**Background**

A soil research service equips trial fields for its customers. It needs to record how rough a tilled surface is before and after rain. It wants a wheeled soil relief meter: a carriage steps along a rail and lowers a feeler to the soil at each station, which gives a height profile. One person takes it from plot to plot and adapts it to each customer's recorder.

**Goals**

- Profile at least 600 mm long, with at least 300 mm of vertical travel.
- Station spacing free to choose, from 5 mm up.
- Heights correct to 1 mm along the whole profile.
- At the measured point, no more than 1 N on the soil, wet or dry.
- 60 stations, 10 mm apart, within 10 minutes.
- One person wheels it; the handle takes 80 N.

**Constraints**

- Two machines a year.
- Mass at most 30 kg. Width at most 700 mm in every setting, for field gates.
- Its feet must carry it on a loose seedbed. It must stand level on ground that slopes 4% along the rail or 10% across it.
- Wheeling over clods gives shocks of 3 g.
- 12 V battery on board, 30 W average while measuring, 3 hours on a charge.
- The customer's recorder hangs on two M5 screw heads, 280 mm apart. It takes a BNC trigger and a six-pin serial line.
- Outdoors: dust, dew and soil thrown up by wheeling must stay out of drives and electronics.
- A stop control cuts motor power. Letting it out must not start any motion.

The designer's answer:

### What the field asks of the frame

Two cases set the sizes. While measuring, the frame must keep its height within 1 mm as the carriage moves. While being wheeled, it is a beam between the hands and the wheel. At the 30 kg limit (294 N), with 80 N at the handle, the wheel carries 214 N, or 642 N at 3 g.

### Choosing the layout

| Choice | Taken | Alternative, and why it loses |
|---|---|---|
| Rail | two 25 x 2 tubes, 148 apart, probe between them | Solid 25 bars halve the sag but weigh 3.9 kg each against 1.2 kg |
| Carriage drive | pinion on a fixed rack | A 12 x 3 screw at 50 mm/s turns at 1000 rpm; over 945 mm it whirls near 1140 rpm. A belt needs tensioning and traps grit |
| Transport | one wheel in line, barrow handle | Two wheels beside the feet, with 76 wide hubs, make 596 + 152 = 748 mm, over the limit |
| Sensing touch | feeler that floats by its own weight | Motor current: 1 N is 2% of the drive's 50 N, lost in friction. Conduction alone fails on dry soil |

### A rail that sags little and survives the wheel

The moving mass is about 6.4 kg, so each shaft takes some 31 N. Simply supported over 945 mm, with I = 9630 mm⁴, a tube sags 0.3 mm at mid-span. The clamped ends reduce that.

Wheeling is harder on it. From the lowered axle to the bracket's inner face is 455 mm: 642 N x 0.455 m = 292 N m. On two tubes of 770 mm³ each that is 190 MPa, ignoring the rack bar and the weight beyond the bracket, which both help. Soft 304 yields near 205 MPa, which would leave a thin margin, so the tubes are bought cold-drawn, certified to yield at no less than 285 MPa, 1.5 times the stress. Mid-rail sees less: from the handle's side, 240 N x 1.03 m = 247 N m.

### Standing level on loose ground

Four legs splay 20° onto 125 mm discs. At 30 kg the discs press with 74 N / 12 270 mm² = 6 kPa on average. With the carriage at the wheel end, I estimate that the two feet there carry four fifths of the weight: 118 N each, or 10 kPa. The feet slide 80 mm along the legs under wing screws, which is 75 mm of height. In the field they start half out, so the wheel hangs about 40 mm clear.

### Stepping along the rail

Dusty sleeves (friction 0.4) on a 15% slope ask 63 N x 0.55 = 35 N. A size 17 stepper in sixteenth steps holds 0.28 N m. Through 13.7:1 at 81%, on a 35 mm pitch radius, that is 89 N at rest; I count on 65 N at 50 mm/s. This puts 2.3 N m on a gearhead rated 3 N m; a stall at 89 N would reach 3.1 N m, just over its rating, so the driver must be turned down from 1.2 A to 1.15 A. One full step is 220 mm / (200 x 13.7) = 0.08 mm. The module 2.5 teeth are coarse, so crumbs do little harm.

Three blocks with dry acetal sleeves carry the plate, one on the near shaft and two on the far one. For transport a thumb screw clamps the carriage to the far shaft.

### Lowering the probe and feeling the soil

A 16 mm round rack slides in two bushes and rises into a bellows. A 20 W motor at 3000 rpm drives it through a 30:1 worm of 35%: 0.67 N m on a 10 mm radius, or 67 N at 105 mm/s. I rate it at 50 N. The probe weighs about 17 N, and the rest is for friction and the bellows. The self-locking worm is the brake. An encoder on the pinion's own spindle reads 62.8 / 2000 = 0.03 mm.

The feeler hangs in the probe with an estimated 0.47 N and can lift 8 mm. A magnet on its stem passes a Hall sensor, and the drive stops after 0.5 mm of lift. That leaves 7.5 mm to stop from 100 mm/s, or 0.15 s at an even rate. A plate keeps the needle from sinking in by more than 9 mm. The needle is insulated, so conduction can also mark moist soil.

A 10 mm tube beside the needle keeps the probe from turning. It only hangs on the crosshead, so on a clod it stands still while the probe goes on.

### Lifting the legs for the road

The fork pivots at the end bracket. An M12 screw jack, 160 mm along the fork, lowers the wheel by 99 mm. With the wheel up, which is the worst case, its lever is 451 mm and the jack's 156 mm, so the jack carries 2.9 times the wheel load: 1.9 kN at 3 g.

- Each fork arm, 24 x 5 with a 6 mm hole, sees 321 N x 301 mm / 472 mm³ = 205 MPa in S355.
- Each beam cheek, 46 x 3 at its root, sees 0.77 kN x 231 mm / 1058 mm³ = 168 MPa in S355.
- Cranking with the far feet down puts about 147 N on the wheel and 425 N on the jack. With thread and shoulder friction that is 1.3 N m, or 21 N on the 62 mm crank.
- The handle tube, 20 x 2, sees 80 N x 0.5 m / 464 mm³ = 86 MPa, or 259 MPa at 3 g, in S355.

### Making two a year

No tooling pays at this volume, so the pieces that aren't bought are cut from stock.

| Pieces | Material | Process and what it asks |
|---|---|---|
| Shafts, legs, guide rod, coil tube | stainless 304, aluminium 6061 | sawn tube; the legs are bored at both ends |
| Brackets, blocks, Z housing, crosshead | aluminium 6061 | milled; bores from few sides |
| Saddle, hood, shelf, covers | aluminium 5052 | laser and brake; the saddle's far wall is separate, as the U is too deep to fold |
| Fork, hoop, beam | steel S355 | laser, sawn, bent, welded; pivot holes reamed after welding |
| Handle | steel S355 | bent tube, welded |
| Racks | steel C45, stainless 303 | teeth milled |
| Pinions | aluminium 7075, brass | turned, hobbed |
| Bushes, sleeves, insulator, coil cap | acetal | turned; run dry |
| Pinion cover | acetal | milled from one side |
| Jack nut and swivel | brass | milled |

Wheel, motors, encoder, bellows, battery, sensors, energy chain and connectors are bought.

### Power, leads and the stop

A 12.8 V 10 Ah lithium iron phosphate battery and the logger sit under the saddle, with a gasketed cover over the logger. A 14.6 V charger for such cells goes with the machine, and the battery is never charged below freezing. One 5.5 mm cable crosses to the carriage in a chain of R 28, five times its diameter. The needle's lead goes up as one more core of the Hall sensor's coiled lead, which takes up the probe's travel, and on through this cable: hung near the ground, it could catch or trip someone. The stop button drops a relay that only Start draws again. Keyholes in the saddle take the recorder.

### Assembly and service

Blocks go on the shafts before the second bracket. The bare plate is screwed to them while it runs from end to end, so they align themselves. The X pinion gets its cover before its drive goes on the plate; silicone seals the cover and the motor mount to the plate, and closes the hole over the pinion's set screw. The Z drive is built round its rack and screwed on from below. The Hall sensor's lead is drawn up through its tube and sealed in the cap, and only then gets its plug. The hood comes over the rods after the probe and the rack are in. For service, take off two nuts and the rod's brush, and slide the hood up; the bellows folds above it. The battery shelf comes out downward.

### Check against the brief

| Target | Verdict |
|---|---|
| Profile 600 mm | met: 702 between buffers, about 685 between switches |
| Vertical travel 300 mm | met: 334 between switches |
| Spacing from 5 mm | met: 0.08 mm steps |
| Heights to 1 mm | missed in loose crumbs, where the needle can sink 9 mm before its plate bears, and beside clods over 9 mm higher, which lift the plate; elsewhere to be tested, as the shafts' sag alone takes up to 0.3 mm. The point needs a small flat foot, sized by trial to sink less than 0.7 mm; it will smooth relief narrower than itself. The model below doesn't have this foot, and must have it before release |
| 1 N at the point | 0.47 N estimated at rest; not shown at touch, where 48 g landing at 100 mm/s pass 1 N unless the soil gives at least about 0.5 mm. The drive must slow down first, for which each station has 2.8 s to spare; to be tested with its lead attached |
| 60 stations in 10 min | met: 300 mm down and up, a step and 1 s of settling take 7.2 s, or 7.2 min |
| 80 N at the handle | met for strength; the feet's estimated shares give 76 N in the hands at 24 kg with the carriage at the wheel end, but about 100 N at the other. It must be locked at the wheel end, and the actual hand force is to be weighed |
| Mass 30 kg | estimate 24 kg; to be weighed |
| Width 700 mm | met: 596 with the feet fully out |
| Loose seedbed | about 10 kPa under the wheel-end feet; to be tested |
| Slope 4% along, 10% across | met: 5% rising toward the wheel, 7% falling; 17% across |
| 3 g | shafts, fork arms, beam cheeks and handle tube stay below yield, the shafts with a margin of 1.5 in their cold-drawn tube, where soft tube would pass only narrowly; the beam's plate and the M4 screws that hold the pivots' lugs are to be tested; the end brackets' jaws, which are 6.5 mm at their thinnest and take up to 146 N m from each shaft, are still to be worked out; the carriage lock holds 300 N against 188 N with its 40 mm knob, where a 24 mm one gives 180 N from the same fingers. Its tip is brass, as nylon would creep under the greater force, and its hold is to be tested on a wet shaft, since the friction is assumed |
| 30 W, 3 h | met: 128 Wh last 4.3 h at a full 30 W, where the 84 Wh of a 12 V 7 Ah lead battery would last 2.8 h at best. The estimated draw of 1.6 A is 19 W and gives 6.2 h nominal; to be tested in the cold |
| Recorder | met: keyholes 280 apart, BNC and six-pin sockets; the sockets ride on the carriage, so the recorder's two leads must trail with it |
| Dust and dew | to be tested: a cover on the motor mount parts the X pinion and its slot from the motors and board, the plate fills its near corner toward the wheel, and the Hall sensor's coil rises into a tube that is capped round the lead. Left open, the slot and the corner would let soil in through about 9 cm² each. What still passes the rods and the hood's lower edge is for the test to show |
| Stop | to be tested; the relay circuit is meant to do both |

These weak spots stay open, with what each asks for:

- The feeler's plate is 30 mm long in the scan direction and sits 9 mm above the point, so steep small relief is smoothed. Once the flat foot carries the feeler, the plate must go.
- The guide tube stands on clods with about 1.5 N, 45 mm from the needle. The scan therefore runs away from the wheel, so the tube never stands on soil that is still to be measured in that scan. The scan after rain can meet its prints, so the tube must move out of the needle's line.
- The wheel can rise only 2.5 mm before it nears the saddle, hence the half-extended feet.
- The feet clear the ground by 99 mm only with the hands about 850 mm high. At 750 mm the rear feet clear by about 25 mm and can catch on clods, so the cheeks must stop the handle's swing near 30°, not 40°.
- Some small plugs on the drive board can be swapped, though without damage; leads and sockets must be marked.

design.py (build123d, millimetres) builds the pieces and their assembly, and ends with product, the parts list, where each made piece names the folder of its shop programs. Its other words: bodies: what moves as one, the first standing still; joins: how the copies of a body hold; joints: a tree, each at 0 in the pose drawn; after: joints that move first; holds_by: the pair that keeps a setting, or hand, or load; stops: copies that meet at the end of a range; loops: pins that close a linkage; couples: gears, screws, belts and cables; springs: their two ends; cables: drawn only; order: each copy with the way it comes from, and how far; show: about six seconds of the product at work; comes_out: pulls right out; yearly: how many are made in a year; spec: the ratings, loads, sizes and flows of such a product; drives: what moves each axis; tools: tool points with their payload. Part 1 of 4:

FILE: design.py
"""Wheeled soil relief meter: a carriage steps along a rail on four legs and lowers a feeler to the soil."""

from math import acos, asin, cos, degrees, hypot, pi, radians, sin, tan

from build123d import *


# Threads and fits
PITCH = {2: 0.4, 2.5: 0.45, 3: 0.5, 4: 0.7, 5: 0.8, 6: 1.0, 8: 1.25, 10: 1.5, 12: 1.75}
CLEAR = {2: 2.4, 2.5: 2.9, 3: 3.4, 4: 4.5, 5: 5.5, 6: 6.6, 8: 9}
PRESS, PLASTIC_PRESS = 0.05, 0.1  # a bush or pin over its seat
BUSH_PLAY = 0.18  # an acetal bush as turned; pressing it in takes up 0.1
TIGHT, SLIP, BOND, RUN = -0.02, 0.02, 0.03, 0.08  # a hole under or over stock bar
BEARING_FIT = 0.006  # g5 on a spindle, K7 in a housing
LEAD_IN = 0.5
EDGE_BREAK = 0.3  # brushed by hand on sheets that are too large for the tumbler

# Rail
BRACKET_X, BRACKET_W, BRACKET_HALF, BRACKET_UP, BRACKET_DOWN = 490, 35, 97, 19, 21
SHAFT_D, SHAFT_WALL, SHAFT_LEAD, SHAFT_Y, SHAFT_Z = 25, 2, 1, 74, 461
RAIL_IN, RAIL_OUT = BRACKET_X - BRACKET_W / 2, BRACKET_X + BRACKET_W / 2
CAP_H = 4  # plugs in the tubes' ends
SHAFT_HALF = RAIL_OUT - CAP_H
SLIT, CLAMP_X, CLAMP_Y, CLAMP_SUNK = 1.5, 9, 92, 3
LUG_T, PIVOT_OUT, PIVOT_DOWN, PIVOT_D, PIVOT_HOLE = 10, 39, 41, 8, 8.1
LUG_OUTLINE = [(-17.5, -21), (18, -21), (18, -3), (34, -3), (54, -45), (30, -57), (-17.5, -24)]
LUG_IN = BRACKET_HALF - LUG_T
PIVOT_X, PIVOT_Z = BRACKET_X + PIVOT_OUT, SHAFT_Z - PIVOT_DOWN
RACK_Y, BAR_W, BAR_H, RACK_W, RACK_H, RACK_TOP, RACK_L = -24, 12, 20, 10, 16, 480, 910
BAR_Z = RACK_TOP - RACK_H - BAR_H / 2
BAR_SCREW_Z, BAR_SUNK = (-5, 5), 5
RACK_SCREW_X = [k * 145 for k in range(-3, 4)]
X_MODULE, X_TEETH = 2.5, 28
RACK_LINE = RACK_TOP - X_MODULE
BUFFER_D, BUFFER_T = 36, 10
FLAG_L, FLAG_W, FLAG_SCREW = 20, 12, 15  # behind the rack bar
FLAG_Y = RACK_Y + (BAR_W + FLAG_W) / 2
TRAY_W, TRAY_H, TRAY_WALL, TRAY_HALF, TRAY_SCREW_Y = 22, 15, 1.5, 455, 19  # behind the rack bar
TRAY_EAR = [(460, 35.5), (476, 12), (497, 12), (497, 37), (468, 51.5)]  # it reaches in between the legs
SMALL_TUBE_D, SMALL_TUBE_WALL = 6, 1.4

# Legs: lengths run up the leg from the top of its disc
SPLAY, FOOT_Y, DISC_D, DISC_T = 20, 208, 125, 3
STEM_D, SOCKET_D, SOCKET_BOTTOM, SOCKET_TOP, SOCKET_SCREW = 16, 35, 12, 40, 26  # the clamp is round, and its screw has wings
STEM_L, STEM_PLAY, SOCKET_IN, KEYWAY_W, KEYWAY_DEPTH = 128, 0.2, 25, 6.4, 3  # inside the leg
LEG_D, LEG_WALL, LEG_L = 25, 3, 420.5
LEG_PIN_D, LEG_PIN_L, LEG_PIN_IN, LEG_PLAY = 20, 130, 40, 0.1
LEG_PIN_BORE, LEG_PIN_HOLLOW = 13, 75
LEG_TOP = SOCKET_TOP + LEG_L
LEG_Y = FOOT_Y - (SHAFT_Z - DISC_T) * tan(radians(SPLAY))
LEG_TRAVEL = 80  # in the field the feet stand half out: that leaves 40 each way to level, and the raised wheel hangs 40 clear

# Handle
HANDLE_D, HANDLE_WALL, HANDLE_DROOP, HANDLE_SWING = 20, 2, 5, 40
HANDLE_PATH = [(55, -17, 100), (165, 40, 450), (50, 0, 0)]  # straight, then angle and radius
CROSS_D, CROSS_WALL, CHEEK_T = 25, 2, 8
CROSS_HALF = LUG_IN - CHEEK_T
HOLD_HALF, HOLD_WALL = 250, 1.5  # the hands stand as far apart as on a barrow

# Wheel and fork
TYRE_R, TYRE_HALF, RIM_R, RIM_IN, RIM_HALF, RIM_WELL = 246, 17, 212, 198, 15, 209
DIMPLES, DIMPLE_R, DIMPLE_D = 36, 230, 12
SPOKES, SPOKE_D, SPOKE_CROSS, FLANGE_R, FLANGE_Y = 36, 2, 60, 28, 32
HUB_HALF, HUB_SEAT, AXLE_D, AXLE_HALF, AXLE_THREAD, SPACER_D = 38, 30, 10, 71, 16, 14
FORK_L, FORK_IN, FORK_T, FORK_H = 483, 50, 5, 24  # hub 100 wide
FORK_SLOPE = degrees(asin((PIVOT_Z - TYRE_R) / FORK_L))
FORK_TUBE_D, FORK_TUBE_BORE, FORK_TUBE_HALF, FORK_PIN_HALF, FORK_PIN_THREAD = 16, 12, 84, 111, 14
HOOP_AT, HOOP_H, HOOP_W, HOOP_T, HOOP_R = 427, 308, 15, 5, 12.5

# Screw jack that raises the wheel until it is just under the saddle's top, or lowers it by 100
JACK_AT, JACK_SLOPE, JACK_L, JACK_TURNS, JACK_THREAD = 160, 56, 119, (-0.5, 21), 12
JACK_RISE, JACK_TRAVEL = (abs(turns) * PITCH[JACK_THREAD] for turns in JACK_TURNS)
NUT_W, NUT_H, SWIVEL_W, TRUNNION_D, TRUNNION_PLAY = 24, 20, 24, 6, 0.5
SWIVEL_DOWEL_L, SWIVEL_DOWEL_PROUD = 20, 8  # the beam's cheeks spring sideways, and can't slip off these ends
JACK_D, JACK_TIP, JOURNAL_D, TAIL_D, TAIL_L, TAIL_FLAT, TAIL_FLAT_L = 18, 181, 12, 10, 20, 4, 10
JAM_NUT_H, THIN_NUT_H = 10.8, 6
JACK_SHOULDER, CRANK_SEAT = JACK_L - NUT_H / 2 - JACK_RISE - JAM_NUT_H, SWIVEL_W / 2 + 0.2
CRANK_TOP, CRANK_R, CRANK_T, GRIP_D, GRIP_L = 99, 62, 6, 16, 30
SHOULDER_D, SHOULDER_L, SHOULDER_THREAD, SHOULDER_THREAD_L, GRIP_PLAY = 6, 25, 5, 9.5, 0.3  # ISO 7379, in the grip
BEAM_IN, BEAM_T, BEAM_PLATE_T, BEAM_PLATE_W, BEAM_PLATE_H = 19, 3, 6, 54, 42
BEAM_SCREWS = [(y, z) for y in (-10, 10) for z in (-12, 10)]
NUT_X, NUT_Z = PIVOT_X + JACK_AT * cos(radians(FORK_SLOPE)), PIVOT_Z - JACK_AT * sin(radians(FORK_SLOPE))
SWIVEL_X, SWIVEL_Z = NUT_X + JACK_L * cos(radians(JACK_SLOPE)), NUT_Z + JACK_L * sin(radians(JACK_SLOPE))

# Saddle and what it covers
SADDLE_X0, SADDLE_X1, SADDLE_TOP, SADDLE_BOTTOM, SADDLE_T, SADDLE_LIP = 513, 917, 490, 273, 2, 30
SADDLE_HALF = BRACKET_HALF + SADDLE_T
SLOT_X, SLOT_L, SLOT_W = 750, 150, 72
KEYHOLE_X, KEYHOLE_Z, KEYHOLE_D, KEYHOLE_W, KEYHOLE_DROP = (599, 879), 464, 12, 6, 15  # for M5 heads
SEAM_X, SHELF_SCREW_Z, EARTH_AT = 661, (384, 293), (840, 295)
LIP_SCREW_X, LIP_SCREW_Z = (570, 760, 850), 471
OUTRIGGER_D, OUTRIGGER_HOLE, OUTRIGGER_Z, OUTRIGGER_END = 12, 12.8, 475, 200
STOP_BOX_X, STOP_BOX_D, STOP_BOX_H, STOP_THREAD = (-27, 21), 26, 22, 12
STOP_POCKET_X, STOP_POCKET_W, STOP_FLOOR, STOP_BODY, STOP_LUGS, STOP_HOLE_X, STOP_HOLE_D = (-13, -1), 15, 3.5, 20, 5, -12, 8
STOP_LID_T, STOP_LID_SCREWS = 2, [(-22.5, 6.5), (16, -6.5)]
SHELF_X0, SHELF_X1, SHELF_Z, SHELF_TOP, SHELF_FLANGE, SHELF_GAP, SHELF_SILL = 514, 645, 274, 398, 26, 62, 22
SHELF_T, SHELF_R, SHELF_RELIEF = 3, 4, 3
EARTH_WIRE_D, SILL_CLIP_Y, SILL_CLIP_Z = 3, (-50, 50), 290  # two clips on the shelf's sill keep the earth wire off the wheel
BATTERY, BATTERY_X, STRAP_W, STRAP_T, STRAP_HALF, STRAP_SCREW_Y = (94, 151, 65), 571, 30, 1.5, 93, 86.5
PAD, PAD_Y = (28, 20, 4), 62
BATTERY_POSTS = [(BATTERY_X + x, y) for x in (-50, 50) for y in (-25, 25)]
LOGGER_W, LOGGER_H, LOGGER_AT, BOARD_T, BOARD_EDGE, STANDOFF = 120, 80, (782, 404), 1.6, 4, 8
STOP_GLAND_AT, FUSE_AT, CHARGE_AT, MAIN_SWITCH_AT = [(722 + 36 * k, 348) for k in range(4)]  # in the far wall
COVER_W, COVER_H, COVER_AT, COVER_SPACER, GASKET_W, GASKET_T, GASKET_SQUEEZE = 164, 120, (776, 392), 25, 8, 3, 1
COVER_GLAND_Y, COVER_GLANDS = 80, {"carriage": 436, "battery": 410, "earth": 358}
CLINCH_HOLE, FUSE_L, TAB_Y, TAB_Z, TAB, RECEPTACLE_L = 4.2, 30, 45, (14, 51), (8, 6.3, 0.8), 21
LOGGER_PLUGS = {"carriage": (-36, 33), "stop": (-42, -32), "battery": (-26, -32), "switch": (-10, -32), "charge": (10, -33), "earth": (-53, -20)}

# Carriage: its origin is where the probe's axis meets the top of the plate
PROBE_X, PLATE_TOP, PLATE_T = 20, 490, 8
PLATE_OUTLINE = [(-80, -93), (166, -93), (166, 93), (-80, 93)]
BLOCK_L, BLOCK_W, BLOCK_DOWN, SLEEVE_D = 48, 38, 18, 30
BLOCK_UP = PLATE_TOP - PLATE_T - SHAFT_Z
BLOCKS = [(2, -SHAFT_Y), (-43.5, SHAFT_Y), (131.5, SHAFT_Y)]
BLOCK_SCREWS = [(x, y) for x in (-16, 16) for y in (-14.5, 14.5)]
BLOCK_HOLE, BLOCK_HEAD, BLOCK_SUNK, GROOVE_D, GROOVE_W, BOND_AT = 3.6, 6.2, 3.3, 28, 4.15, (108, -62)
LOCK_X, LOCK_T, LOCK_Y, LOCK_DOWN, LOCK_SCREW_Y, LOCK_SUNK = 44, 12, (-20, 25), 9, (-15, 13), 4.3  # over the far shaft
LOCK_THREAD, LOCK_SCREW_L, LOCK_GAP, LOCK_KNOB_D, LOCK_KNOB_H = 6, 20, 1, 40, 10
X_RANGE = [-RAIL_IN + BUFFER_T - (PROBE_X + BLOCKS[1][0] - BLOCK_L / 2), RAIL_IN - BUFFER_T - (PROBE_X + BLOCKS[2][0] + BLOCK_L / 2)]
HOOD_X0, HOOD_X1, HOOD_HALF, HOOD_RIM, HOOD_TOP, HOOD_T, HOOD_R, HOOD_SEAM = -80, 168, 92, 0.5, 134, 1.5, 1.5, 0.2
NOTCH_X0, NOTCH_X1, NOTCH_TOP = -8, 129, 90
DIAL_Y, DIAL_Z, BEZEL_FLANGE, BEZEL_D, BEZEL_L, BEZEL_BORE, BEZEL_WELL, BEZEL_SCREW, METER_D = 48, 42, 68, 60, 22, 56, 12, 17, 52
STUD_PROUD, BRUSH_Z = 15, 4.8
STUD_X, FLANGE_X, FLANGE_W, FLANGE_T, SPIGOT_D, SPIGOT_TOP = (-27, 27), (-42, 34), 34, 2.5, 26, 18

# Z drive
HOUSING_X0, HOUSING_X1, HOUSING_HALF, HOUSING_H, EAR_X, EAR_H = -34, 58, 16, HOOD_TOP - HOOD_T, 20, 25
HOUSING_SCREWS = [(x, y) for x in (-25, 24) for y in (-9, 9)]
Z_MODULE, Z_TEETH, ROUND_RACK_D, GUIDE_D, GUIDE_X = 1, 20, 16, 10, 45
ROUND_RACK_LINE = ROUND_RACK_D / 2 - Z_MODULE
Z_PINION_X, Z_PINION_Z, Z_PINION_W = -ROUND_RACK_LINE - Z_MODULE * Z_TEETH / 2, 70, 12
Z_HUB_D, Z_HUB_SCREW, Z_SPINDLE_D, Z_SPINDLE_END, MOTOR_SHAFT, MOTOR_FLAT = 16, 10.5, 6, 27, 8, 3.5
BEARING_D, BEARING_W = 19, 6  # 626
RACK_BUSH_D, GUIDE_BUSH_D, BUSH_L = 20, 14, 20
KEEPER = 2.5  # plate and hood clear the rods by this, and keep the bushes in
COLLAR_D, COLLAR_H = 20, 13
WORM_SCREWS, WORM_SHAFT_L = [(x, z) for x in (-10, 30) for z in (-14, 14)], 15
ENCODER_SCREWS, ENCODER_HUB_D, ENCODER_HUB_SCREW = (-21, 21), 13, 6
Z_SENSOR_Z, Z_SENSOR_GAP, Z_WINDOW_D = (Z_PINION_Z - 31, Z_PINION_Z + 31), 0.5, 19
SENSOR_D, SENSOR_L, SENSOR_GAP = 8, 34, 1  # M8 x 1
Z_RANGE, Z_OVERRUN, Z_NOTCH_L, Z_NOTCH_DEPTH = [-323, 27], 8, 20, 3
COIL_D, COIL_X, COIL_HOLE, CLIP_Y, CLIP_Z, CLIP_T, CLIP_D = 12, -43, 20, -8, 121, 1.2, 2.5  # the feeler sensor's coiled lead
COIL_TUBE_D, COIL_TUBE_WALL, COIL_TUBE_Z = 16, 1, (-5, 104.5)  # it stands in the plate, above the hole's wider mouth

# X drive
X_MOTOR_X, X_MOTOR_Z = 100, RACK_LINE + X_MODULE * X_TEETH / 2 - PLATE_TOP
MOUNT_W, MOUNT_H, MOUNT_T, MOUNT_Y, MOUNT_SCREW_X, GEARHEAD_PCD, GEARHEAD_PILOT = 82, 64, 10, -12, (-16, 16), 28, 22
PINION_COVER_T, PINION_POCKET, PINION_COVER_SCREWS = 18, 13.5, [(-36, 58), (36, 58)]  # the mount is its far wall
X_HUB_D, X_HUB_L, X_HUB_SCREW, GEARHEAD_L, STEPPER_L = 18, 9.5, 10.5, 35, 40
X_SENSOR_X, GLAND_AT, GLAND_D = (-66, 154), (145, 6), 12  # M12 x 1.5

# Energy chain between the rack bar and the far shaft
CHAIN_W, CHAIN_H, CHAIN_R, CHAIN_Y, CHAIN_FOOT, CHAIN_FLOOR = 16, 12, 28, 43.5, 1, 2.5
CHAIN_L, CHAIN_END_L, CHAIN_SCREW_X, CHAIN_FIXED_X, CHAIN_MOVING_X = 825, 24, (7, 17), 426, 96
CHAIN_UPPER = PLATE_TOP - PLATE_T - CHAIN_FOOT - CHAIN_H / 2
CHAIN_LOWER = CHAIN_UPPER - 2 * CHAIN_R
TRAY_Z = CHAIN_LOWER - CHAIN_H / 2 - CHAIN_FOOT - TRAY_WALL

# Panel behind the hood's notch
POST_X, POST_W, POST_Y0, POST_Y1, POST_H, POST_SCREW_Y = (-6, 130), 8, -84.5, -48, 115, (-66, -54)
PANEL_T, PANEL_H, PANEL_SCREW_Z, DRIVE_SCREW_Z = 3, 100, (9, 93), (17, 109)
PANEL_X, PANEL_W = sum(POST_X) / 2, POST_X[1] - POST_X[0] + POST_W
DRIVE_W, DRIVE_H = PANEL_W, DRIVE_SCREW_Z[1] - DRIVE_SCREW_Z[0] + 2 * BOARD_EDGE
SEAL_T, SEAL_WINDOW, SEAL_CORNER = 4, (125, 81, 46.5), 8  # the window's width, height and middle
JOG_AT, START_AT, COAX_AT, DATA_AT, TOGGLE_AT = [(15, 78), (35, 78)], (20, 36), (64, 33), (107, 28), (104, 77)
DRIVE_PLUGS = {"X left": (-56, 42), "Z lower": (-44, 42), "Z upper": (-32, 42), "encoder": (-19, 42), "Z motor": (-7, 42), "X motor": (5, 42), "meter": (17.5, 42),
               "supply": (36, 42), "X right": (56, 42), "feeler": (-55, 26), "jog": (-17, 17), "start": (6, -8), "coax": (22, -8), "data": (30, -40), "mode": (52, -8), "earth": (52, -40)}
COAX_SCREWS = [(x, z) for x in (-7.5, 7.5) for z in (-7.5, 7.5)]

# Probe: heights over the floor
ROUND_RACK_Z0, ROUND_RACK_Z1 = 388, 1203
GUIDE_Z0, GUIDE_L, TIP_L = 213, 1088, 32
GUIDE_WALL, GUIDE_PLAY, TIP_IN, TIP_BORE = 0.5, 0.3, 10, 7
HEAD_Z, HEAD_H, HEAD_X, HEAD_Y, HEAD_SCREW_Z, HEAD_CLIP_Z = 435, 20, (-34, 56), (-14, 10), 5, 14  # behind the near shaft
ROD_COLLAR_D, ROD_COLLAR_H, ROD_POCKET = 16, 7, 8  # in the crosshead
ROD_COLLAR_Z, SOIL_DEPTH = HEAD_Z + HEAD_H - ROD_POCKET, -170
ROD_FLOAT = PLATE_TOP - PLATE_T - ROD_COLLAR_Z - ROD_COLLAR_H - SOIL_DEPTH  # with the probe down at the feet's level
HALL, HALL_Z, HALL_SCREW_X, MAGNET_D, MAGNET_L = (33, 11, 3), 6, (-12.5, 12.5), 5, 5  # behind the crosshead
STOP_COLLAR_D, STOP_COLLAR_H = 25, 10  # in the bellows
ROD_D, ROD_X, ROD_IN = 6, 20, 10
YOKE_Z0, YOKE_Z1, YOKE_T, YOKE_HALF, YOKE_FOOT, YOKE_NOTCH_W, YOKE_NOTCH_Z = 208, 264, 14, 26, 11, 28, 243
NEEDLE_D, NEEDLE_Z0, NEEDLE_Z1, NEEDLE_BUSH_D, NEEDLE_BUSH_L = 3, 179, 370, 8, 20
NEEDLE_COLLAR_D, NEEDLE_COLLAR_H, PLATE_SCREW_X = 12, 6, (-3.8, 3.8)
CHUCK_Z0, FEELER_STEM_D, FEELER_STEM_Z = 331, 6, (375, 406)
INSULATOR_D, INSULATOR_Y, INSULATOR_Z = 28, (-15, 7), 366
TERMINAL_D, TERMINAL_L, TERMINAL_THREAD, TERMINAL_NECK, DOG_D, DOG_L = 8, 27, 6, 15.5, 2.5, 2
FEELER_PLATE, FEELER_PLATE_Z = (30, 44, 1.5), 188
FEELER_LIFT = ROUND_RACK_Z0 - INSULATOR_Z - INSULATOR_D / 2
MAGNET_Z = HEAD_Z + HALL_Z - (FEELER_LIFT + MAGNET_L) / 2  # its middle passes the sensor at half the lift
BELLOWS_D, BELLOWS_ROOT, BELLOWS_FOLDS, BELLOWS_WALL, CUFF_L = 52, 34, 42, 1, 17
SPIGOT_Z = PLATE_TOP + HOOD_TOP + SPIGOT_TOP

X, Y, Z = Vector(1, 0, 0), Vector(0, 1, 0), Vector(0, 0, 1)
UP, DOWN = (Align.CENTER, Align.CENTER, Align.MIN), (Align.CENTER, Align.CENTER, Align.MAX)


# Features that many pieces share


def facing(point, way):
    """A place whose z looks out of a face: for a hole, and for the screw in it."""
    return Location(Plane(Vector(point), z_dir=way))


def hole(d, depth, lead=0.0):
    """A flat-bottomed or through hole below each current place, with its lead-in."""
    Cylinder(d / 2, depth, align=DOWN, mode=Mode.SUBTRACT)
    if lead:
        Cone(d / 2, d / 2 + lead, lead, align=DOWN, mode=Mode.SUBTRACT)


def tapped(d, depth):
    """A blind thread, with the tap drill's run-out under it."""
    hole(d, depth)
    hole(round(d - PITCH[d], 1), depth + 2 * PITCH[d])


def countersunk(d, depth):
    """The seat of an ISO 10642 head."""
    hole(CLEAR[d], depth, lead=(2.24 * d - CLEAR[d]) / 2)


def half_section(*points):
    """A turned outline from (diameter, z) corners."""
    with BuildSketch(Plane.XZ) as sketch:
        with BuildLine():
            Polyline([(d / 2, z) for d, z in points], close=True)
        make_face()
    return sketch.sketch


def sleeve(d, bore, length, lead=LEAD_IN):
    """The half section of a plain bush or collar, chamfered outside."""
    return half_section((bore, 0), (d - 2 * lead, 0), (d, lead), (d, length - lead), (d - 2 * lead, length), (bore, length))


def bush(d, bore, length):
    """The half section of a bush that is pressed in and takes a shaft: a lead-in at each end, inside and out."""
    c, mouth = LEAD_IN, bore + 2 * LEAD_IN
    return half_section((bore, c), (mouth, 0), (d - 2 * c, 0), (d, c), (d, length - c), (d - 2 * c, length), (mouth, length), (bore, length - c))


def ring(d, wall):
    with BuildSketch() as sketch:
        Circle(d / 2)
        Circle(d / 2 - wall, mode=Mode.SUBTRACT)
    return sketch.sketch


def folded(plane, corners, t, r):
    """The section of a sheet whose middle runs through the corners."""
    with BuildSketch(plane) as sketch:
        with BuildLine():
            FilletPolyline(*corners, radius=r + t / 2)
        trace(line_width=t)
    return sketch.sketch


def break_edges(part, t, size, where=lambda rim: True):
    """Both rims of a sheet's long cuts; a size of 0 leaves it as the laser does. Round holes stay sharp, as clinch nuts need them."""
    cuts = [face for face in part.faces() if 2 * face.area < t * sum(rim.length for rim in face.edges())]
    if size:
        chamfer([rim for face in cuts for rim in face.edges() if rim.length > 4 * t and not rim.is_closed and where(rim)], size)


def pan(x0, x1, half, rim, height):
    """An upturned box folded from one blank; its corners are welded."""
    t, bend, top = HOOD_T, HOOD_T + HOOD_R, height - HOOD_T / 2
    middle, length, drop = (x0 + x1) / 2, x1 - x0, height - rim - bend - 1
    side, ends = half - t / 2, (x0 + t / 2, x1 - t / 2)
    with BuildPart() as part:
        extrude(folded(Plane.YZ.offset(middle), [(-side, rim), (-side, top), (side, top), (side, rim)], t, HOOD_R), length / 2 - bend, both=True)
        extrude(folded(Plane.XZ, [(ends[0], rim), (ends[0], top), (ends[1], top), (ends[1], rim)], t, HOOD_R), half - bend, both=True)
        with Locations([(middle, s * side, rim) for s in (-1, 1)]):
            Box(length - t, t, drop, align=UP)
        with Locations([(x, 0, rim) for x in ends]):
            Box(t, 2 * (half - t - HOOD_SEAM), drop, align=UP)
    return part.part


def backlash(module):
    return 0.08 * module


def gear(module, teeth):
    """Involute teeth, 20 degrees; one tooth points along +x."""
    pitch, base = module * teeth / 2, module * teeth / 2 * cos(radians(20))
    root, tip = pitch - 1.25 * module, pitch + module
    involute = lambda r: tan(acos(base / r)) - acos(base / r)
    half = lambda r: (pi * module / 2 - backlash(module)) / (2 * pitch) + involute(pitch) - involute(max(r, base))
    polar = lambda r, a: (r * cos(a), r * sin(a))
    start = max(root, base)
    radii = [start + (tip - start) * f for f in (0, 0.15, 0.4, 0.7, 1)]
    with BuildSketch() as sketch:
        with BuildLine():
            for k in range(teeth):
                a, step = 2 * pi * k / teeth, 2 * pi / teeth
                for side in (-1, 1):
                    Spline([polar(r, a + side * half(r)) for r in radii])
                    if root < base:
                        Line(polar(root, a + side * half(root)), polar(base, a + side * half(base)))
                ThreePointArc(polar(tip, a - half(tip)), polar(tip, a), polar(tip, a + half(tip)))
                ThreePointArc(polar(root, a + half(root)), polar(root, a + step / 2), polar(root, a + step - half(root)))
        make_face()
    return sketch.sketch


def rack_gaps(plane, module, places):
    """Tooth gaps along the plane's x, which is the pitch line; the teeth point to +y."""
    half = lambda y: pi * module / 4 + y * tan(radians(20))
    low, high = -1.25 * module, 1.1 * module
    with BuildSketch(plane) as sketch:
        with Locations([(x, 0) for x in places]):
            Polygon((-half(low), low), (half(low), low), (half(high), high), (-half(high), high), align=None)
    return sketch.sketch


# Rail


def make_rail_shaft():
    """Cold-drawn tube, certified to yield at no less than 285 MPa."""
    with BuildPart() as part:
        extrude(Plane.YZ * ring(SHAFT_D, SHAFT_WALL), SHAFT_HALF, both=True)
        chamfer(part.edges().filter_by(GeomType.CIRCLE).group_by(SortBy.RADIUS)[-1], SHAFT_LEAD)
    return part.part


def leg_way(side):
    return Vector(0, -side * sin(radians(SPLAY)), cos(radians(SPLAY)))


CLAMP_SEATS = [facing((x, s * CLAMP_Y, BRACKET_UP - CLAMP_SUNK), Z) for s in (-1, 1) for x in (-CLAMP_X, CLAMP_X)]


def make_end_bracket():
    """+x looks away from the rail; z = 0 is the height of the shafts."""
    with BuildPart() as part:
        with Locations((0, 0, -BRACKET_DOWN)):
            Box(BRACKET_W, 2 * BRACKET_HALF, BRACKET_UP + BRACKET_DOWN, align=UP)
        for side in (-1, 1):
            with Locations(facing((-BRACKET_W / 2, side * SHAFT_Y, 0), -X)):
                hole(SHAFT_D + SLIP, BRACKET_W, LEAD_IN)
            with Locations((0, side * BRACKET_HALF, 0)):
                Box(BRACKET_W, 2 * (BRACKET_HALF - SHAFT_Y), SLIT, mode=Mode.SUBTRACT)
            with Locations(facing((0, side * LEG_Y, 0), leg_way(side))):
                Hole(LEG_PIN_D / 2, BRACKET_W)
            with Locations(facing((-BRACKET_W / 2, side * LEG_Y, 0), -X)):
                hole(8, BRACKET_W / 2)
            with Locations([facing((BRACKET_W / 2, side * RACK_Y, BAR_Z - SHAFT_Z + z), X) for z in BAR_SCREW_Z]):
                CounterBoreHole(CLEAR[4] / 2, 3.75, BAR_SUNK)
            with Locations(facing((0, side * TRAY_SCREW_Y, -BRACKET_DOWN), -Z)):
                tapped(3, 11.5)
        with Locations([Pos(0, 0, CLAMP_SUNK) * seat for seat in CLAMP_SEATS]):
            CounterBoreHole(CLEAR[4] / 2, 3.75, CLAMP_SUNK)
        with Locations([facing((BRACKET_W / 2, y, z), X) for y, z in BEAM_SCREWS]):
            tapped(6, 12)
    return part.part


def make_lug():
    """Pivot of the handle or the fork; it is also the nut of the shaft's clamp screws."""
    with BuildPart() as part:
        with BuildSketch(Plane.XZ) as outline:
            Polygon(*LUG_OUTLINE[::-1], align=None)
            fillet(outline.vertices().sort_by(Axis.X)[-3:], 9)
        extrude(amount=LUG_T / 2, both=True)
        with Locations(facing((PIVOT_OUT, 0, -PIVOT_DOWN), Y)):
            Hole(PIVOT_HOLE / 2)
        with Locations((-CLAMP_X, 0, -BRACKET_DOWN)):
            hole(4, 15)
        with Locations((CLAMP_X, 0, -BRACKET_DOWN)):
            tapped(4, 10)
    return part.part


def make_rack_bar():
    with BuildPart() as part:
        Box(2 * RAIL_IN, BAR_W, BAR_H)
        with Locations([(x, 0, 0) for x in RACK_SCREW_X]):
            Hole(CLEAR[4] / 2)
        with Locations([facing((s * RAIL_IN, 0, z), s * X) for s in (-1, 1) for z in BAR_SCREW_Z]):
            tapped(4, 11.5)
        with Locations([facing((s * (RAIL_IN - FLAG_SCREW), 0, 0), Y) for s in (-1, 1)]):
            Hole(2)
    return part.part


def make_limit_flag():
    """Lies against the bracket at x = 0; an X limit switch comes over it 8 before the buffer."""
    with BuildPart() as part:
        with Locations((0, 0, RACK_TOP - BAR_Z)):
            Box(FLAG_L, FLAG_W, 32, align=(Align.MAX, Align.CENTER, Align.MAX))
        with Locations(facing((-FLAG_SCREW, 0, 0), Y)):
            Hole(CLEAR[4] / 2)
    return part.part


X_GAPS = [PROBE_X + X_MOTOR_X + k * pi * X_MODULE for k in range(-72, 43)]


def make_x_rack():
    with BuildPart() as part:
        Box(RACK_L, RACK_W, RACK_H, align=UP)
        extrude(rack_gaps(Plane.XZ.shift_origin((0, 0, RACK_H - X_MODULE)), X_MODULE, X_GAPS), RACK_W, both=True, mode=Mode.SUBTRACT)
        with Locations([facing((x, 0, 0), -Z) for x in RACK_SCREW_X]):
            tapped(4, 6.5)
    return part.part


def make_buffer():
    with BuildPart() as part:
        extrude(ring(BUFFER_D, (BUFFER_D - SHAFT_D + 0.4) / 2), BUFFER_T)
    return part.part


def make_cable_tray(edge=EDGE_BREAK):
    """The energy chain lies in this channel."""
    t, side, flat = TRAY_WALL, (TRAY_W - TRAY_WALL) / 2, TRAY_W / 2 - 2 * TRAY_WALL
    with BuildPart() as part:
        extrude(folded(Plane.YZ, [(CHAIN_Y - side, TRAY_H), (CHAIN_Y - side, t / 2), (CHAIN_Y + side, t / 2), (CHAIN_Y + side, TRAY_H)], t, t), TRAY_HALF, both=True)
        with BuildSketch():
            Polygon((TRAY_HALF, CHAIN_Y - flat), *TRAY_EAR, (TRAY_HALF, CHAIN_Y + flat), align=None)
            mirror(about=Plane.YZ)
        extrude(amount=t, dir=Z)
        with Locations([(s * BRACKET_X, TRAY_SCREW_Y, 0) for s in (-1, 1)]):
            Hole(2)
        with Locations([(CHAIN_FIXED_X + x, CHAIN_Y, 0) for x in CHAIN_SCREW_X]):
            Hole(CLEAR[3] / 2)
        break_edges(part, t, edge, lambda rim: rim.length > TRAY_H)
    return part.part


def make_tray_spacer():
    with BuildPart() as part:
        extrude(ring(SMALL_TUBE_D, SMALL_TUBE_WALL), SHAFT_Z - BRACKET_DOWN - TRAY_Z - TRAY_WALL)
    return part.part


# Legs


def make_foot_disc():
    with BuildPart() as part:
        Cylinder(DISC_D / 2, DISC_T, align=UP)
    return part.part


KEYWAY_Z = (SOCKET_SCREW + (KEYWAY_W - 6) / 2, SOCKET_SCREW + LEG_TRAVEL - (KEYWAY_W - 6) / 2)


def make_foot_stem():
    """Cut to the splay and welded to the disc; it slides in the socket to level the rail.

    The wing screw stands in its closed keyway, which keeps the disc flat, ends the travel with 36 still in the socket, and takes the screw's marks.
    """
    with BuildPart() as part:
        revolve(half_section((0, -STEM_D), (STEM_D, -STEM_D), (STEM_D, STEM_L - 1), (STEM_D - 2, STEM_L), (0, STEM_L)), Axis.Z)
        split(bisect_by=Plane.XY.rotated((-SPLAY, 0, 0)))
        with BuildSketch(Plane.YZ.offset(-STEM_D / 2)):
            with Locations((0, sum(KEYWAY_Z) / 2)):
                SlotCenterToCenter(KEYWAY_Z[1] - KEYWAY_Z[0], KEYWAY_W, rotation=90)
        extrude(amount=KEYWAY_DEPTH, mode=Mode.SUBTRACT)
    return part.part


def make_foot_socket():
    """Its spigot is bonded into the leg tube."""
    bore, spigot, top = STEM_D + STEM_PLAY, LEG_PIN_D - LEG_PLAY, SOCKET_TOP + SOCKET_IN
    with BuildPart() as part:
        revolve(half_section((bore, SOCKET_BOTTOM + LEAD_IN), (bore + 2 * LEAD_IN, SOCKET_BOTTOM), (SOCKET_D - 4, SOCKET_BOTTOM), (SOCKET_D, SOCKET_BOTTOM + 2),
                             (SOCKET_D, SOCKET_TOP - 1), (SOCKET_D - 2, SOCKET_TOP), (spigot, SOCKET_TOP), (spigot, top - LEAD_IN), (spigot - 2 * LEAD_IN, top), (bore, top)), Axis.Z)
        with Locations(facing((-SOCKET_D / 2, 0, SOCKET_SCREW), -X)):
            hole(6, SOCKET_D / 2)
    return part.part


def make_leg_tube():
    with BuildPart() as part:
        extrude(ring(LEG_D, LEG_WALL), LEG_L)
        with Locations((0, 0, LEG_L)):
            hole(LEG_PIN_D, LEG_PIN_IN)
        with Locations(facing((0, 0, 0), -Z)):
            hole(LEG_PIN_D, SOCKET_IN + 2)
    return part.part


def make_leg_pin():
    """Stays pushed home in the bracket, under its set screw."""
    with BuildPart() as part:
        Cylinder((LEG_PIN_D - LEG_PLAY) / 2, LEG_PIN_L, align=UP)
        chamfer(part.edges().filter_by(GeomType.CIRCLE), 1)
        with Locations(facing((0, 0, 0), -Z)):
            hole(LEG_PIN_BORE, LEG_PIN_HOLLOW)
    return part.part


# Handle


def make_handle_cheek():
    """Its two noses meet the bracket at the ends of the handle's swing."""
    under, face = PIVOT_DOWN - BRACKET_DOWN, PIVOT_OUT - BRACKET_W / 2
    raised = [tuple(Vector(face, z).rotate(Axis.Z, HANDLE_SWING))[:2] for z in (17, 32)]
    with BuildPart() as part:
        with BuildSketch(Plane.XZ) as outline:
            Polygon((40, 8), (40, under), (face - 1, under), *raised, (-18, 28), (-18, -18), (10, -18), align=None)
            fillet([v for v in outline.vertices() if v.X < -17 or v.Y < 10], 10)
        extrude(amount=CHEEK_T / 2, both=True)
        with Locations(facing((0, 0, 0), Y)):
            Hole(PIVOT_D / 2)
    return part.part


def tee_tube(half, wall):
    """A tube across the handle's end, drilled through one wall for it."""
    with BuildPart() as part:
        extrude(Plane.XZ * ring(CROSS_D, wall), half, both=True)
        with Locations(facing((CROSS_D / 2, 0, 0), X)):
            hole(HANDLE_D, CROSS_D / 2)
    return part.part


def make_cross_tube():
    return tee_tube(CROSS_HALF, CROSS_WALL)


def make_grip_tube():
    return tee_tube(HOLD_HALF, HOLD_WALL)


def handle_line():
    with BuildLine() as line:
        at, way = Vector(), (-X).rotate(Axis.Y, -HANDLE_DROOP)
        for straight, angle, radius in HANDLE_PATH:
            Line(at, at := at + way * straight)
            if angle:
                turned = way.rotate(Axis.Y, angle)
                TangentArc(at, at := at + (way + turned).normalized() * 2 * radius * sin(radians(abs(angle) / 2)), tangent=way)
                way = turned
    return line.wire()


def make_handle_tube():
    path = handle_line()
    with BuildPart() as part:
        sweep(Plane(path @ 0, z_dir=path % 0) * ring(HANDLE_D, HANDLE_WALL), path)
    return part.part


# Fork, jack and wheel


def make_fork_arm(edge=EDGE_BREAK):
    """x runs from the pivot to the axle."""
    with BuildPart() as part:
        with BuildSketch(Plane.XZ):
            with Locations((FORK_L / 2, 0)):
                SlotOverall(FORK_L + FORK_H + 8, FORK_H)
            Circle(FORK_TUBE_D / 2 + 0.1, mode=Mode.SUBTRACT)
            with Locations((FORK_L, 0)):
                Circle(AXLE_D / 2 + 0.1, mode=Mode.SUBTRACT)
        extrude(amount=FORK_T / 2, both=True)
        with Locations(facing((JACK_AT, 0, 0), Y)):
            Hole((TRUNNION_D + 0.03) / 2)
        break_edges(part, FORK_T, edge)
    return part.part


def make_fork_tube():
    with BuildPart() as part:
        extrude(Plane.XZ * ring(FORK_TUBE_D, (FORK_TUBE_D - FORK_TUBE_BORE) / 2), FORK_TUBE_HALF, both=True)
    return part.part


def make_fork_bush():
    """Its flange is shut in between the tube's end and the lug."""
    d, bore, flange = FORK_TUBE_BORE + PLASTIC_PRESS, PIVOT_D + 0.3, LUG_IN - FORK_TUBE_HALF - 0.4
    with BuildPart() as part:
        revolve(half_section((bore, -15), (d - 1, -15), (d, -14.5), (d, 0), (17, 0), (17, flange), (bore, flange)), Axis.Z)
    return part.part


def make_fork_pin():
    with BuildPart() as part:
        Cylinder(PIVOT_D / 2, 2 * FORK_PIN_HALF)
        chamfer(part.edges().filter_by(GeomType.CIRCLE), 0.5)
    return part.part


HOOP_HALF = FORK_IN + FORK_T / 2


def make_hoop():
    """The grip at the wheel end; it stands on both fork arms."""
    top = HOOP_H - HOOP_T / 2
    with BuildPart() as part:
        extrude(folded(Plane.YZ, [(-HOOP_HALF, 0), (-HOOP_HALF, top), (HOOP_HALF, top), (HOOP_HALF, 0)], HOOP_T, HOOP_R - HOOP_T / 2), HOOP_W / 2, both=True)
    return part.part


def make_beam_plate():
    with BuildPart() as part:
        with BuildSketch(Plane.YZ):
            RectangleRounded(BEAM_PLATE_W, BEAM_PLATE_H, 2)
            with Locations(BEAM_SCREWS):
                Circle(CLEAR[6] / 2, mode=Mode.SUBTRACT)
        extrude(amount=BEAM_PLATE_T)
    return part.part


BEAM_X, SADDLE_IN = RAIL_OUT + BEAM_PLATE_T, SADDLE_TOP - SADDLE_T


def make_beam_cheek():
    """Carries the jack's swivel and the saddle; the origin is on the swivel's axis."""
    root, top = BEAM_X - SWIVEL_X, SADDLE_IN - SWIVEL_Z
    with BuildPart() as part:
        with BuildSketch(Plane.XZ) as outline:
            Polygon((root, -19), (16, -13), (16, 18), (-60, top), (root, top), align=None)
            fillet(outline.vertices().sort_by(Axis.X)[-2:], 10)
            with Locations((SEAM_X - SWIVEL_X, OUTRIGGER_Z - SWIVEL_Z)):
                Circle(OUTRIGGER_HOLE / 2, mode=Mode.SUBTRACT)
        extrude(amount=BEAM_T / 2, both=True)
        with Locations(facing((0, 0, 0), Y)):
            Hole((TRUNNION_D + 0.03) / 2)
    return part.part


def trunnion_holes(half, depth):
    with Locations([facing((0, s * half, 0), s * Y) for s in (-1, 1)]):
        hole(TRUNNION_D + TIGHT, depth)


def make_jack_nut():
    with BuildPart() as part:
        Box(NUT_W, 2 * (FORK_IN - TRUNNION_PLAY), NUT_H)
        Hole(JACK_THREAD / 2)
        trunnion_holes(FORK_IN - TRUNNION_PLAY, 12)
    return part.part


def make_jack_swivel():
    with BuildPart() as part:
        Box(SWIVEL_W, 2 * (BEAM_IN - TRUNNION_PLAY), SWIVEL_W)
        Hole(JOURNAL_D / 2)
        trunnion_holes(BEAM_IN - TRUNNION_PLAY, 10)
    return part.part


JACK_RELIEF, CRANK_SCREW_Z = (9.4, 3.15), CRANK_SEAT + TAIL_L / 2


def make_jack_screw():
    """z = 0 is the middle of the swivel."""
    journal, tail, top, (relief_d, relief_w) = JOURNAL_D - 0.06, TAIL_D - 0.04, CRANK_SEAT + TAIL_L, JACK_RELIEF
    with BuildPart() as part:
        revolve(half_section((0, -JACK_TIP), (JACK_THREAD - 2.6, -JACK_TIP), (JACK_THREAD, 1.3 - JACK_TIP), (JACK_THREAD, -JACK_SHOULDER - relief_w),
                             (relief_d, -JACK_SHOULDER - relief_w), (relief_d, -JACK_SHOULDER), (JACK_D, -JACK_SHOULDER), (JACK_D, -SWIVEL_W / 2),
                             (journal, -SWIVEL_W / 2), (journal, CRANK_SEAT), (tail, CRANK_SEAT), (tail, top - 0.5), (tail - 1, top), (0, top)), Axis.Z)
        with Locations((-TAIL_FLAT, 0, CRANK_SCREW_Z)):
            Box(5, TAIL_D, TAIL_FLAT_L, align=(Align.MAX, Align.CENTER, Align.CENTER), mode=Mode.SUBTRACT)
    return part.part


def make_crank_stem():
    spigot = JOURNAL_D - 0.1
    with BuildPart() as part:
        revolve(half_section((0, CRANK_SEAT), (JACK_D, CRANK_SEAT), (JACK_D, CRANK_TOP), (spigot, CRANK_TOP), (spigot, CRANK_TOP + CRANK_T - 0.5),
                             (spigot - 1, CRANK_TOP + CRANK_T), (0, CRANK_TOP + CRANK_T)), Axis.Z)
        with Locations(facing((0, 0, CRANK_SEAT), -Z)):
            hole(TAIL_D, TAIL_L + 2, LEAD_IN)
        with Locations(facing((-JACK_D / 2, 0, CRANK_SCREW_Z), -X)):
            hole(5, JACK_D / 2)
    return part.part


def make_crank_arm():
    with BuildPart() as part:
        with BuildSketch():
            with Locations((CRANK_R / 2, 0)):
                SlotCenterToCenter(CRANK_R, JACK_D + 2)
        extrude(amount=CRANK_T)
        Hole(JOURNAL_D / 2)
        with Locations((CRANK_R, 0, 0)):
            Hole(SHOULDER_THREAD / 2)
    return part.part


def make_crank_grip():
    """Turns freely on its shoulder screw."""
    with BuildPart() as part:
        revolve(sleeve(GRIP_D, SHOULDER_D + 0.2, GRIP_L, 1), Axis.Z)
        with Locations((0, 0, GRIP_L)):
            hole(11, GRIP_L - SHOULDER_L + GRIP_PLAY)
    return part.part


def make_axle():
    """Its nuts clamp the fork arms, spacers and inner rings together."""
    with BuildPart() as part:
        Cylinder((AXLE_D - SLIP) / 2, 2 * AXLE_HALF)
        chamfer(part.edges().filter_by(GeomType.CIRCLE), LEAD_IN)
    return part.part


def make_hub_spacer():
    with BuildPart() as part:
        revolve(sleeve(SPACER_D, AXLE_D + 0.2, 2 * HUB_SEAT), Axis.Z)
    return part.part


def make_axle_spacer():
    with BuildPart() as part:
        revolve(sleeve(SPACER_D, AXLE_D + 0.2, FORK_IN - HUB_HALF), Axis.Z)
    return part.part


def make_wheel():
    """A laced cycle wheel, ETRTO 406, with seats for two 6000 bearings."""
    hub = [(20, HUB_SEAT), (25.99, HUB_SEAT), (25.99, HUB_HALF), (34, HUB_HALF), (36, FLANGE_Y + 2), (2 * FLANGE_R, FLANGE_Y + 2), (2 * FLANGE_R, FLANGE_Y - 2), (34, FLANGE_Y - 3), (25, 20)]
    rim = [(2 * RIM_IN, 5), (2 * RIM_IN + 10, RIM_HALF - 2), (2 * RIM_R - 6, RIM_HALF), (2 * RIM_R, RIM_HALF), (2 * RIM_R, RIM_HALF - 3), (2 * RIM_WELL, RIM_HALF - 5)]
    hollow = [(2 * RIM_IN + 4, 4), (2 * RIM_IN + 12, RIM_HALF - 4.5), (2 * RIM_WELL - 3, RIM_HALF - 4.5)]
    both = lambda side: half_section(*side, *[(d, -z) for d, z in side[::-1]])
    with BuildPart() as part:
        revolve(both(hub), Axis.Z)
        revolve(both(rim), Axis.Z)
        revolve(both(hollow), Axis.Z, mode=Mode.SUBTRACT)
        spokes = []
        for k in range(SPOKES):
            side, lead = (-1) ** k, (-1) ** (k // 2)
            eye = Vector(FLANGE_R - 4, 0, side * FLANGE_Y + 0.9 * lead).rotate(Axis.Z, k * 360 / SPOKES + lead * SPOKE_CROSS)
            seat = Vector(RIM_IN + 1, 0, side * 2 + 1.6 * lead).rotate(Axis.Z, k * 360 / SPOKES)
            along = Plane(seat, z_dir=eye - seat)
            spokes += [along * Cylinder(SPOKE_D / 2, (eye - seat).length, align=UP, mode=Mode.PRIVATE), along * Cylinder(2, 10, align=UP, mode=Mode.PRIVATE)]
        add(spokes)
    return part.part


def make_tyre():
    side = [(2 * RIM_WELL, RIM_HALF - 5), (2 * RIM_R, RIM_HALF - 3), (2 * RIM_R, RIM_HALF), (2 * RIM_R + 8, TYRE_HALF), (2 * TYRE_R - 12, TYRE_HALF), (2 * TYRE_R - 4, TYRE_HALF - 4), (2 * TYRE_R, 6)]
    with BuildPart() as part:
        revolve(half_section(*side, *[(d, -z) for d, z in side[::-1]]), Axis.Z)
        with Locations(facing((0, 0, TYRE_HALF), Z), facing((0, 0, -TYRE_HALF), -Z)):
            with PolarLocations(DIMPLE_R, DIMPLES):
                Cone(DIMPLE_D / 4, DIMPLE_D / 2, 3, align=DOWN, mode=Mode.SUBTRACT)
    return part.part


# Saddle: these pieces are drawn in the frame's own x, y and z


def wall_holes(y, holes):
    """Holes (x, z, diameter) through a wall of the saddle."""
    for x, z, d in holes:
        with Locations(facing((x, y, z), Y)):
            Hole(d / 2, 2 * SADDLE_T)


BOTH_WALLS = [(PIVOT_X, PIVOT_Z, CLEAR[8]), *[(SEAM_X, z, CLEAR[3]) for z in SHELF_SCREW_Z]]


def make_saddle(edge=EDGE_BREAK):
    # The far wall is screwed to a lip, since the brake can't close so deep a U
    near, far, top = -SADDLE_HALF + SADDLE_T / 2, BRACKET_HALF - SADDLE_T / 2, SADDLE_TOP - SADDLE_T / 2
    with BuildPart() as part:
        extrude(folded(Plane.YZ.offset(SADDLE_X0), [(near, SADDLE_BOTTOM), (near, top), (far, top), (far, SADDLE_TOP - SADDLE_LIP)], SADDLE_T, SADDLE_T), SADDLE_X1 - SADDLE_X0, dir=X)
        with BuildSketch(Plane.XY.offset(top)):
            with Locations((SLOT_X, 0)):
                SlotOverall(SLOT_L, SLOT_W)
        extrude(amount=SADDLE_T, both=True, mode=Mode.SUBTRACT)
        with BuildSketch(Plane.XZ.offset(-near)):
            with Locations([(x, KEYHOLE_Z) for x in KEYHOLE_X]):
                Circle(KEYHOLE_D / 2)
                with Locations((0, -KEYHOLE_DROP / 2)):
                    SlotCenterToCenter(KEYHOLE_DROP, KEYHOLE_W, rotation=90)
        extrude(amount=SADDLE_T, both=True, mode=Mode.SUBTRACT)
        wall_holes(near, [*BOTH_WALLS, (SEAM_X, OUTRIGGER_Z, CLEAR[4]), (*EARTH_AT, CLEAR[3])])
        wall_holes(far, [(SEAM_X, OUTRIGGER_Z, OUTRIGGER_HOLE), *[(x, LIP_SCREW_Z, CLINCH_HOLE) for x in LIP_SCREW_X]])
        break_edges(part, SADDLE_T, edge)
    return part.part


def board_holes(w, h):
    return [(s * (w / 2 - BOARD_EDGE), t * (h / 2 - BOARD_EDGE)) for s in (-1, 1) for t in (-1, 1)]


LOGGER_SCREWS = [(LOGGER_AT[0] + x, LOGGER_AT[1] + z) for x, z in board_holes(LOGGER_W, LOGGER_H)]


def make_saddle_back(edge=EDGE_BREAK):
    with BuildPart() as part:
        with Locations((SADDLE_X0, BRACKET_HALF, SADDLE_BOTTOM)):
            Box(SADDLE_X1 - SADDLE_X0, SADDLE_T, SADDLE_IN - SADDLE_BOTTOM, align=Align.MIN)
        wall_holes(SADDLE_HALF, [*BOTH_WALLS, (SEAM_X, OUTRIGGER_Z, OUTRIGGER_HOLE), *[(x, LIP_SCREW_Z, CLEAR[3]) for x in LIP_SCREW_X],
                                 *[(x, z, CLINCH_HOLE) for x, z in LOGGER_SCREWS], (*MAIN_SWITCH_AT, 6.2), (*CHARGE_AT, 8.2), (*STOP_GLAND_AT, 12.2), (*FUSE_AT, 12.2)])
        break_edges(part, SADDLE_T, edge)
    return part.part

def make_battery_shelf():
    """A shelf with two uprights that tie the saddle's walls; the fork swings between them."""
    t, r, wall = SHELF_T, SHELF_R, SHELF_X1 + SHELF_T / 2
    edge, fold, foot = BRACKET_HALF - t / 2, BRACKET_HALF - t - r, SHELF_Z + t + r + SHELF_RELIEF
    with BuildPart() as part:
        extrude(folded(Plane.XZ, [(SHELF_X0, SHELF_Z + t / 2), (wall, SHELF_Z + t / 2), (wall, SHELF_TOP)], t, r), STRAP_HALF, both=True)
        with Locations((wall, 0, foot)):
            Box(t, 2 * STRAP_HALF, SHELF_TOP, align=UP, mode=Mode.SUBTRACT)
        # Round-ended reliefs under the uprights, whose roots carry the battery
        with BuildSketch(Plane.YZ.offset(wall)):
            with Locations([(s * STRAP_HALF, foot - SHELF_RELIEF / 2) for s in (-1, 1)]):
                SlotCenterToCenter(2 * (STRAP_HALF - fold), SHELF_RELIEF)
        extrude(amount=t / 2, both=True, mode=Mode.SUBTRACT)
        extrude(folded(Plane.XY.offset(foot), [(wall + SHELF_FLANGE, -edge), (wall, -edge), (wall, edge), (wall + SHELF_FLANGE, edge)], t, r), SHELF_TOP - foot, dir=Z)
        with Locations((wall, 0, SHELF_Z + SHELF_SILL)):
            Box(t, 2 * SHELF_GAP, SHELF_TOP, align=UP, mode=Mode.SUBTRACT)
        with Locations([facing((SEAM_X, 0, z), Y) for z in SHELF_SCREW_Z]):
            Hole(CLINCH_HOLE / 2)
        with Locations([facing((wall, y, SILL_CLIP_Z), X) for y in SILL_CLIP_Y]):
            Hole(CLINCH_HOLE / 2, t)
        with Locations([(BATTERY_X, s * STRAP_SCREW_Y, SHELF_Z) for s in (-1, 1)]):
            Hole(CLEAR[3] / 2, 2 * t)
        with Locations([(x, y, SHELF_Z) for x, y in BATTERY_POSTS]):
            Hole(CLINCH_HOLE / 2, 2 * t)
    return part.part


def make_battery_strap():
    side, top, foot = BATTERY[1] / 2 + 1.5 + STRAP_T / 2, BATTERY[2] + PAD[2] + STRAP_T / 2, STRAP_T / 2
    half = [(STRAP_HALF, foot), (side, foot), (side, top)]
    with BuildPart() as part:
        extrude(folded(Plane.YZ, [*half, *[(-y, z) for y, z in half[::-1]]], STRAP_T, STRAP_T), STRAP_W / 2, both=True)
        with Locations([(0, s * STRAP_SCREW_Y, 0) for s in (-1, 1)]):
            Hole(CLINCH_HOLE / 2)
    return part.part


OUTRIGGER_L = BRACKET_HALF + OUTRIGGER_END


def make_outrigger():
    """Pins the saddle to the beam, and holds the stop button out on the far side."""
    with BuildPart() as part:
        Cylinder(OUTRIGGER_D / 2, OUTRIGGER_L, align=UP)
        with Locations(facing((0, 0, 0), -Z), facing((0, 0, OUTRIGGER_L), Z)):
            tapped(4, 12.5)
    return part.part


def stop_outline():
    with BuildSketch(Plane.XZ) as sketch:
        with Locations((sum(STOP_BOX_X) / 2, 0)):
            RectangleRounded(STOP_BOX_X[1] - STOP_BOX_X[0], STOP_BOX_H, 3)
    return sketch.sketch


def make_stop_box():
    """y = 0 lies on the outrigger's end. The button screws in from +x, and is then wired in the pocket; the lead leaves below."""
    with BuildPart() as part:
        extrude(stop_outline(), STOP_BOX_D, dir=Y)
        with BuildSketch(Plane.XZ.offset(-STOP_BOX_D)):
            with Locations((sum(STOP_POCKET_X) / 2, 0)):
                SlotCenterToCenter(STOP_POCKET_X[1] - STOP_POCKET_X[0], STOP_POCKET_W)
        extrude(amount=STOP_BOX_D - STOP_FLOOR, mode=Mode.SUBTRACT)
        with Locations(facing((0, 0, 0), -Y)):
            hole(CLEAR[4], STOP_FLOOR)
        with Locations(facing((STOP_BOX_X[1], STOP_BOX_D / 2, 0), X)):
            hole(STOP_THREAD, STOP_BOX_X[1])
        with Locations(facing((STOP_HOLE_X, STOP_BOX_D / 2, -STOP_BOX_H / 2), -Z)):
            hole(STOP_HOLE_D, STOP_BOX_H / 2)
        with Locations([facing((x, STOP_BOX_D, z), Y) for x, z in STOP_LID_SCREWS]):
            tapped(3, 7)
    return part.part


def make_stop_lid():
    with BuildPart() as part:
        extrude(stop_outline(), STOP_LID_T, dir=Y)
        with Locations([facing((x, 0, z), Y) for x, z in STOP_LID_SCREWS]):
            Hole(CLEAR[3] / 2)
    return part.part


LOGGER_FACE = SADDLE_HALF - STANDOFF - BOARD_T
COVER_RIM, COVER_FACE, COVER_X0 = BRACKET_HALF - GASKET_T + GASKET_SQUEEZE, LOGGER_FACE - COVER_SPACER - HOOD_T, COVER_AT[0] - COVER_W / 2


def make_logger_cover():
    """Shuts the logger and the wall's switch, fuse and socket off from the wheel; z = 0 is its rim, and the glands look away from the tyre."""
    depth = COVER_RIM - COVER_FACE
    with BuildPart() as part:
        add(pan(-COVER_W / 2, COVER_W / 2, COVER_H / 2, 0, depth))
        with Locations([(x - COVER_AT[0], z - COVER_AT[1], depth) for x, z in LOGGER_SCREWS]):
            hole(CLEAR[3], HOOD_T)
        with Locations([facing((-COVER_W / 2, z - COVER_AT[1], COVER_RIM - COVER_GLAND_Y), -X) for z in COVER_GLANDS.values()]):
            hole(GLAND_D + 0.2, HOOD_T)
    return part.part


def make_logger_gasket():
    """Closed-cell EPDM; the spacers let the cover's rim squeeze it by a third."""
    with BuildPart() as part:
        with BuildSketch():
            RectangleRounded(COVER_W - HOOD_T + GASKET_W, COVER_H - HOOD_T + GASKET_W, 4)
            RectangleRounded(COVER_W - HOOD_T - GASKET_W, COVER_H - HOOD_T - GASKET_W, 2, mode=Mode.SUBTRACT)
        extrude(amount=GASKET_T)
    return part.part


def board(w, h):
    with BuildPart() as part:
        Box(w, h, BOARD_T, align=UP)
        with Locations(board_holes(w, h)):
            Hole(1.6)
    return part.part


def make_logger_board():
    return board(LOGGER_W, LOGGER_H)


# Carriage


def make_drive_board():
    return board(DRIVE_W, DRIVE_H)


BLOCK_SEATS = [facing((x + u, y + v, -BLOCK_SUNK), Z) for x, y in BLOCKS for u, v in BLOCK_SCREWS]
HOUSING_SEATS = [facing((x, y, -PLATE_T), -Z) for x, y in HOUSING_SCREWS]
MOUNT_SEATS = [facing((X_MOTOR_X + x, MOUNT_Y, -PLATE_T), -Z) for x in MOUNT_SCREW_X]
LOCK_SEATS = [facing((LOCK_X, SHAFT_Y + y, -LOCK_SUNK), Z) for y in LOCK_SCREW_Y]
POST_SEATS = [facing((x, y, -PLATE_T), -Z) for x in POST_X for y in POST_SCREW_Y]


def make_carriage_plate():
    """It shuts the hood off from the soil. The blocks float in its holes, and are screwed tight while they ride on the clamped shafts."""
    with BuildPart() as part:
        with BuildSketch():
            Polygon(*PLATE_OUTLINE, align=None)
            with Locations((X_MOTOR_X, RACK_Y - 0.5)):
                RectangleRounded(68, 13, 4, mode=Mode.SUBTRACT)
        extrude(amount=-PLATE_T)
        Hole((ROUND_RACK_D + KEEPER) / 2)
        with Locations((GUIDE_X, 0, 0)):
            Hole((GUIDE_D + KEEPER) / 2)
        with Locations((COIL_X, 0, 0)):
            Hole((COIL_TUBE_D + BOND) / 2)
        with Locations(facing((COIL_X, 0, -PLATE_T), -Z)):
            hole(COIL_HOLE, PLATE_T + COIL_TUBE_Z[0])
        with Locations(BOND_AT, *[(CHAIN_MOVING_X + x, CHAIN_Y) for x in CHAIN_SCREW_X]):
            Hole(1.5)
        with Locations(GLAND_AT):
            Hole(GLAND_D / 2)
        with Locations([(x, FLAG_Y, 0) for x in X_SENSOR_X]):
            Hole(SENSOR_D / 2)
        with Locations([Pos(0, 0, BLOCK_SUNK) * seat for seat in BLOCK_SEATS]):
            CounterBoreHole(BLOCK_HOLE / 2, BLOCK_HEAD / 2, BLOCK_SUNK)
        with Locations([Pos(0, 0, LOCK_SUNK) * seat for seat in LOCK_SEATS]):
            CounterBoreHole(CLEAR[4] / 2, 3.75, LOCK_SUNK)
        for seats, d in ((HOUSING_SEATS, 5), (MOUNT_SEATS + POST_SEATS, 4)):
            with Locations(seats):
                countersunk(d, PLATE_T)
    return part.part


def make_coil_tube():
    """The feeler sensor's coil rises into it, shut off from the hood's inside."""
    with BuildPart() as part:
        extrude(ring(COIL_TUBE_D, COIL_TUBE_WALL), COIL_TUBE_Z[1] - COIL_TUBE_Z[0])
    return part.part
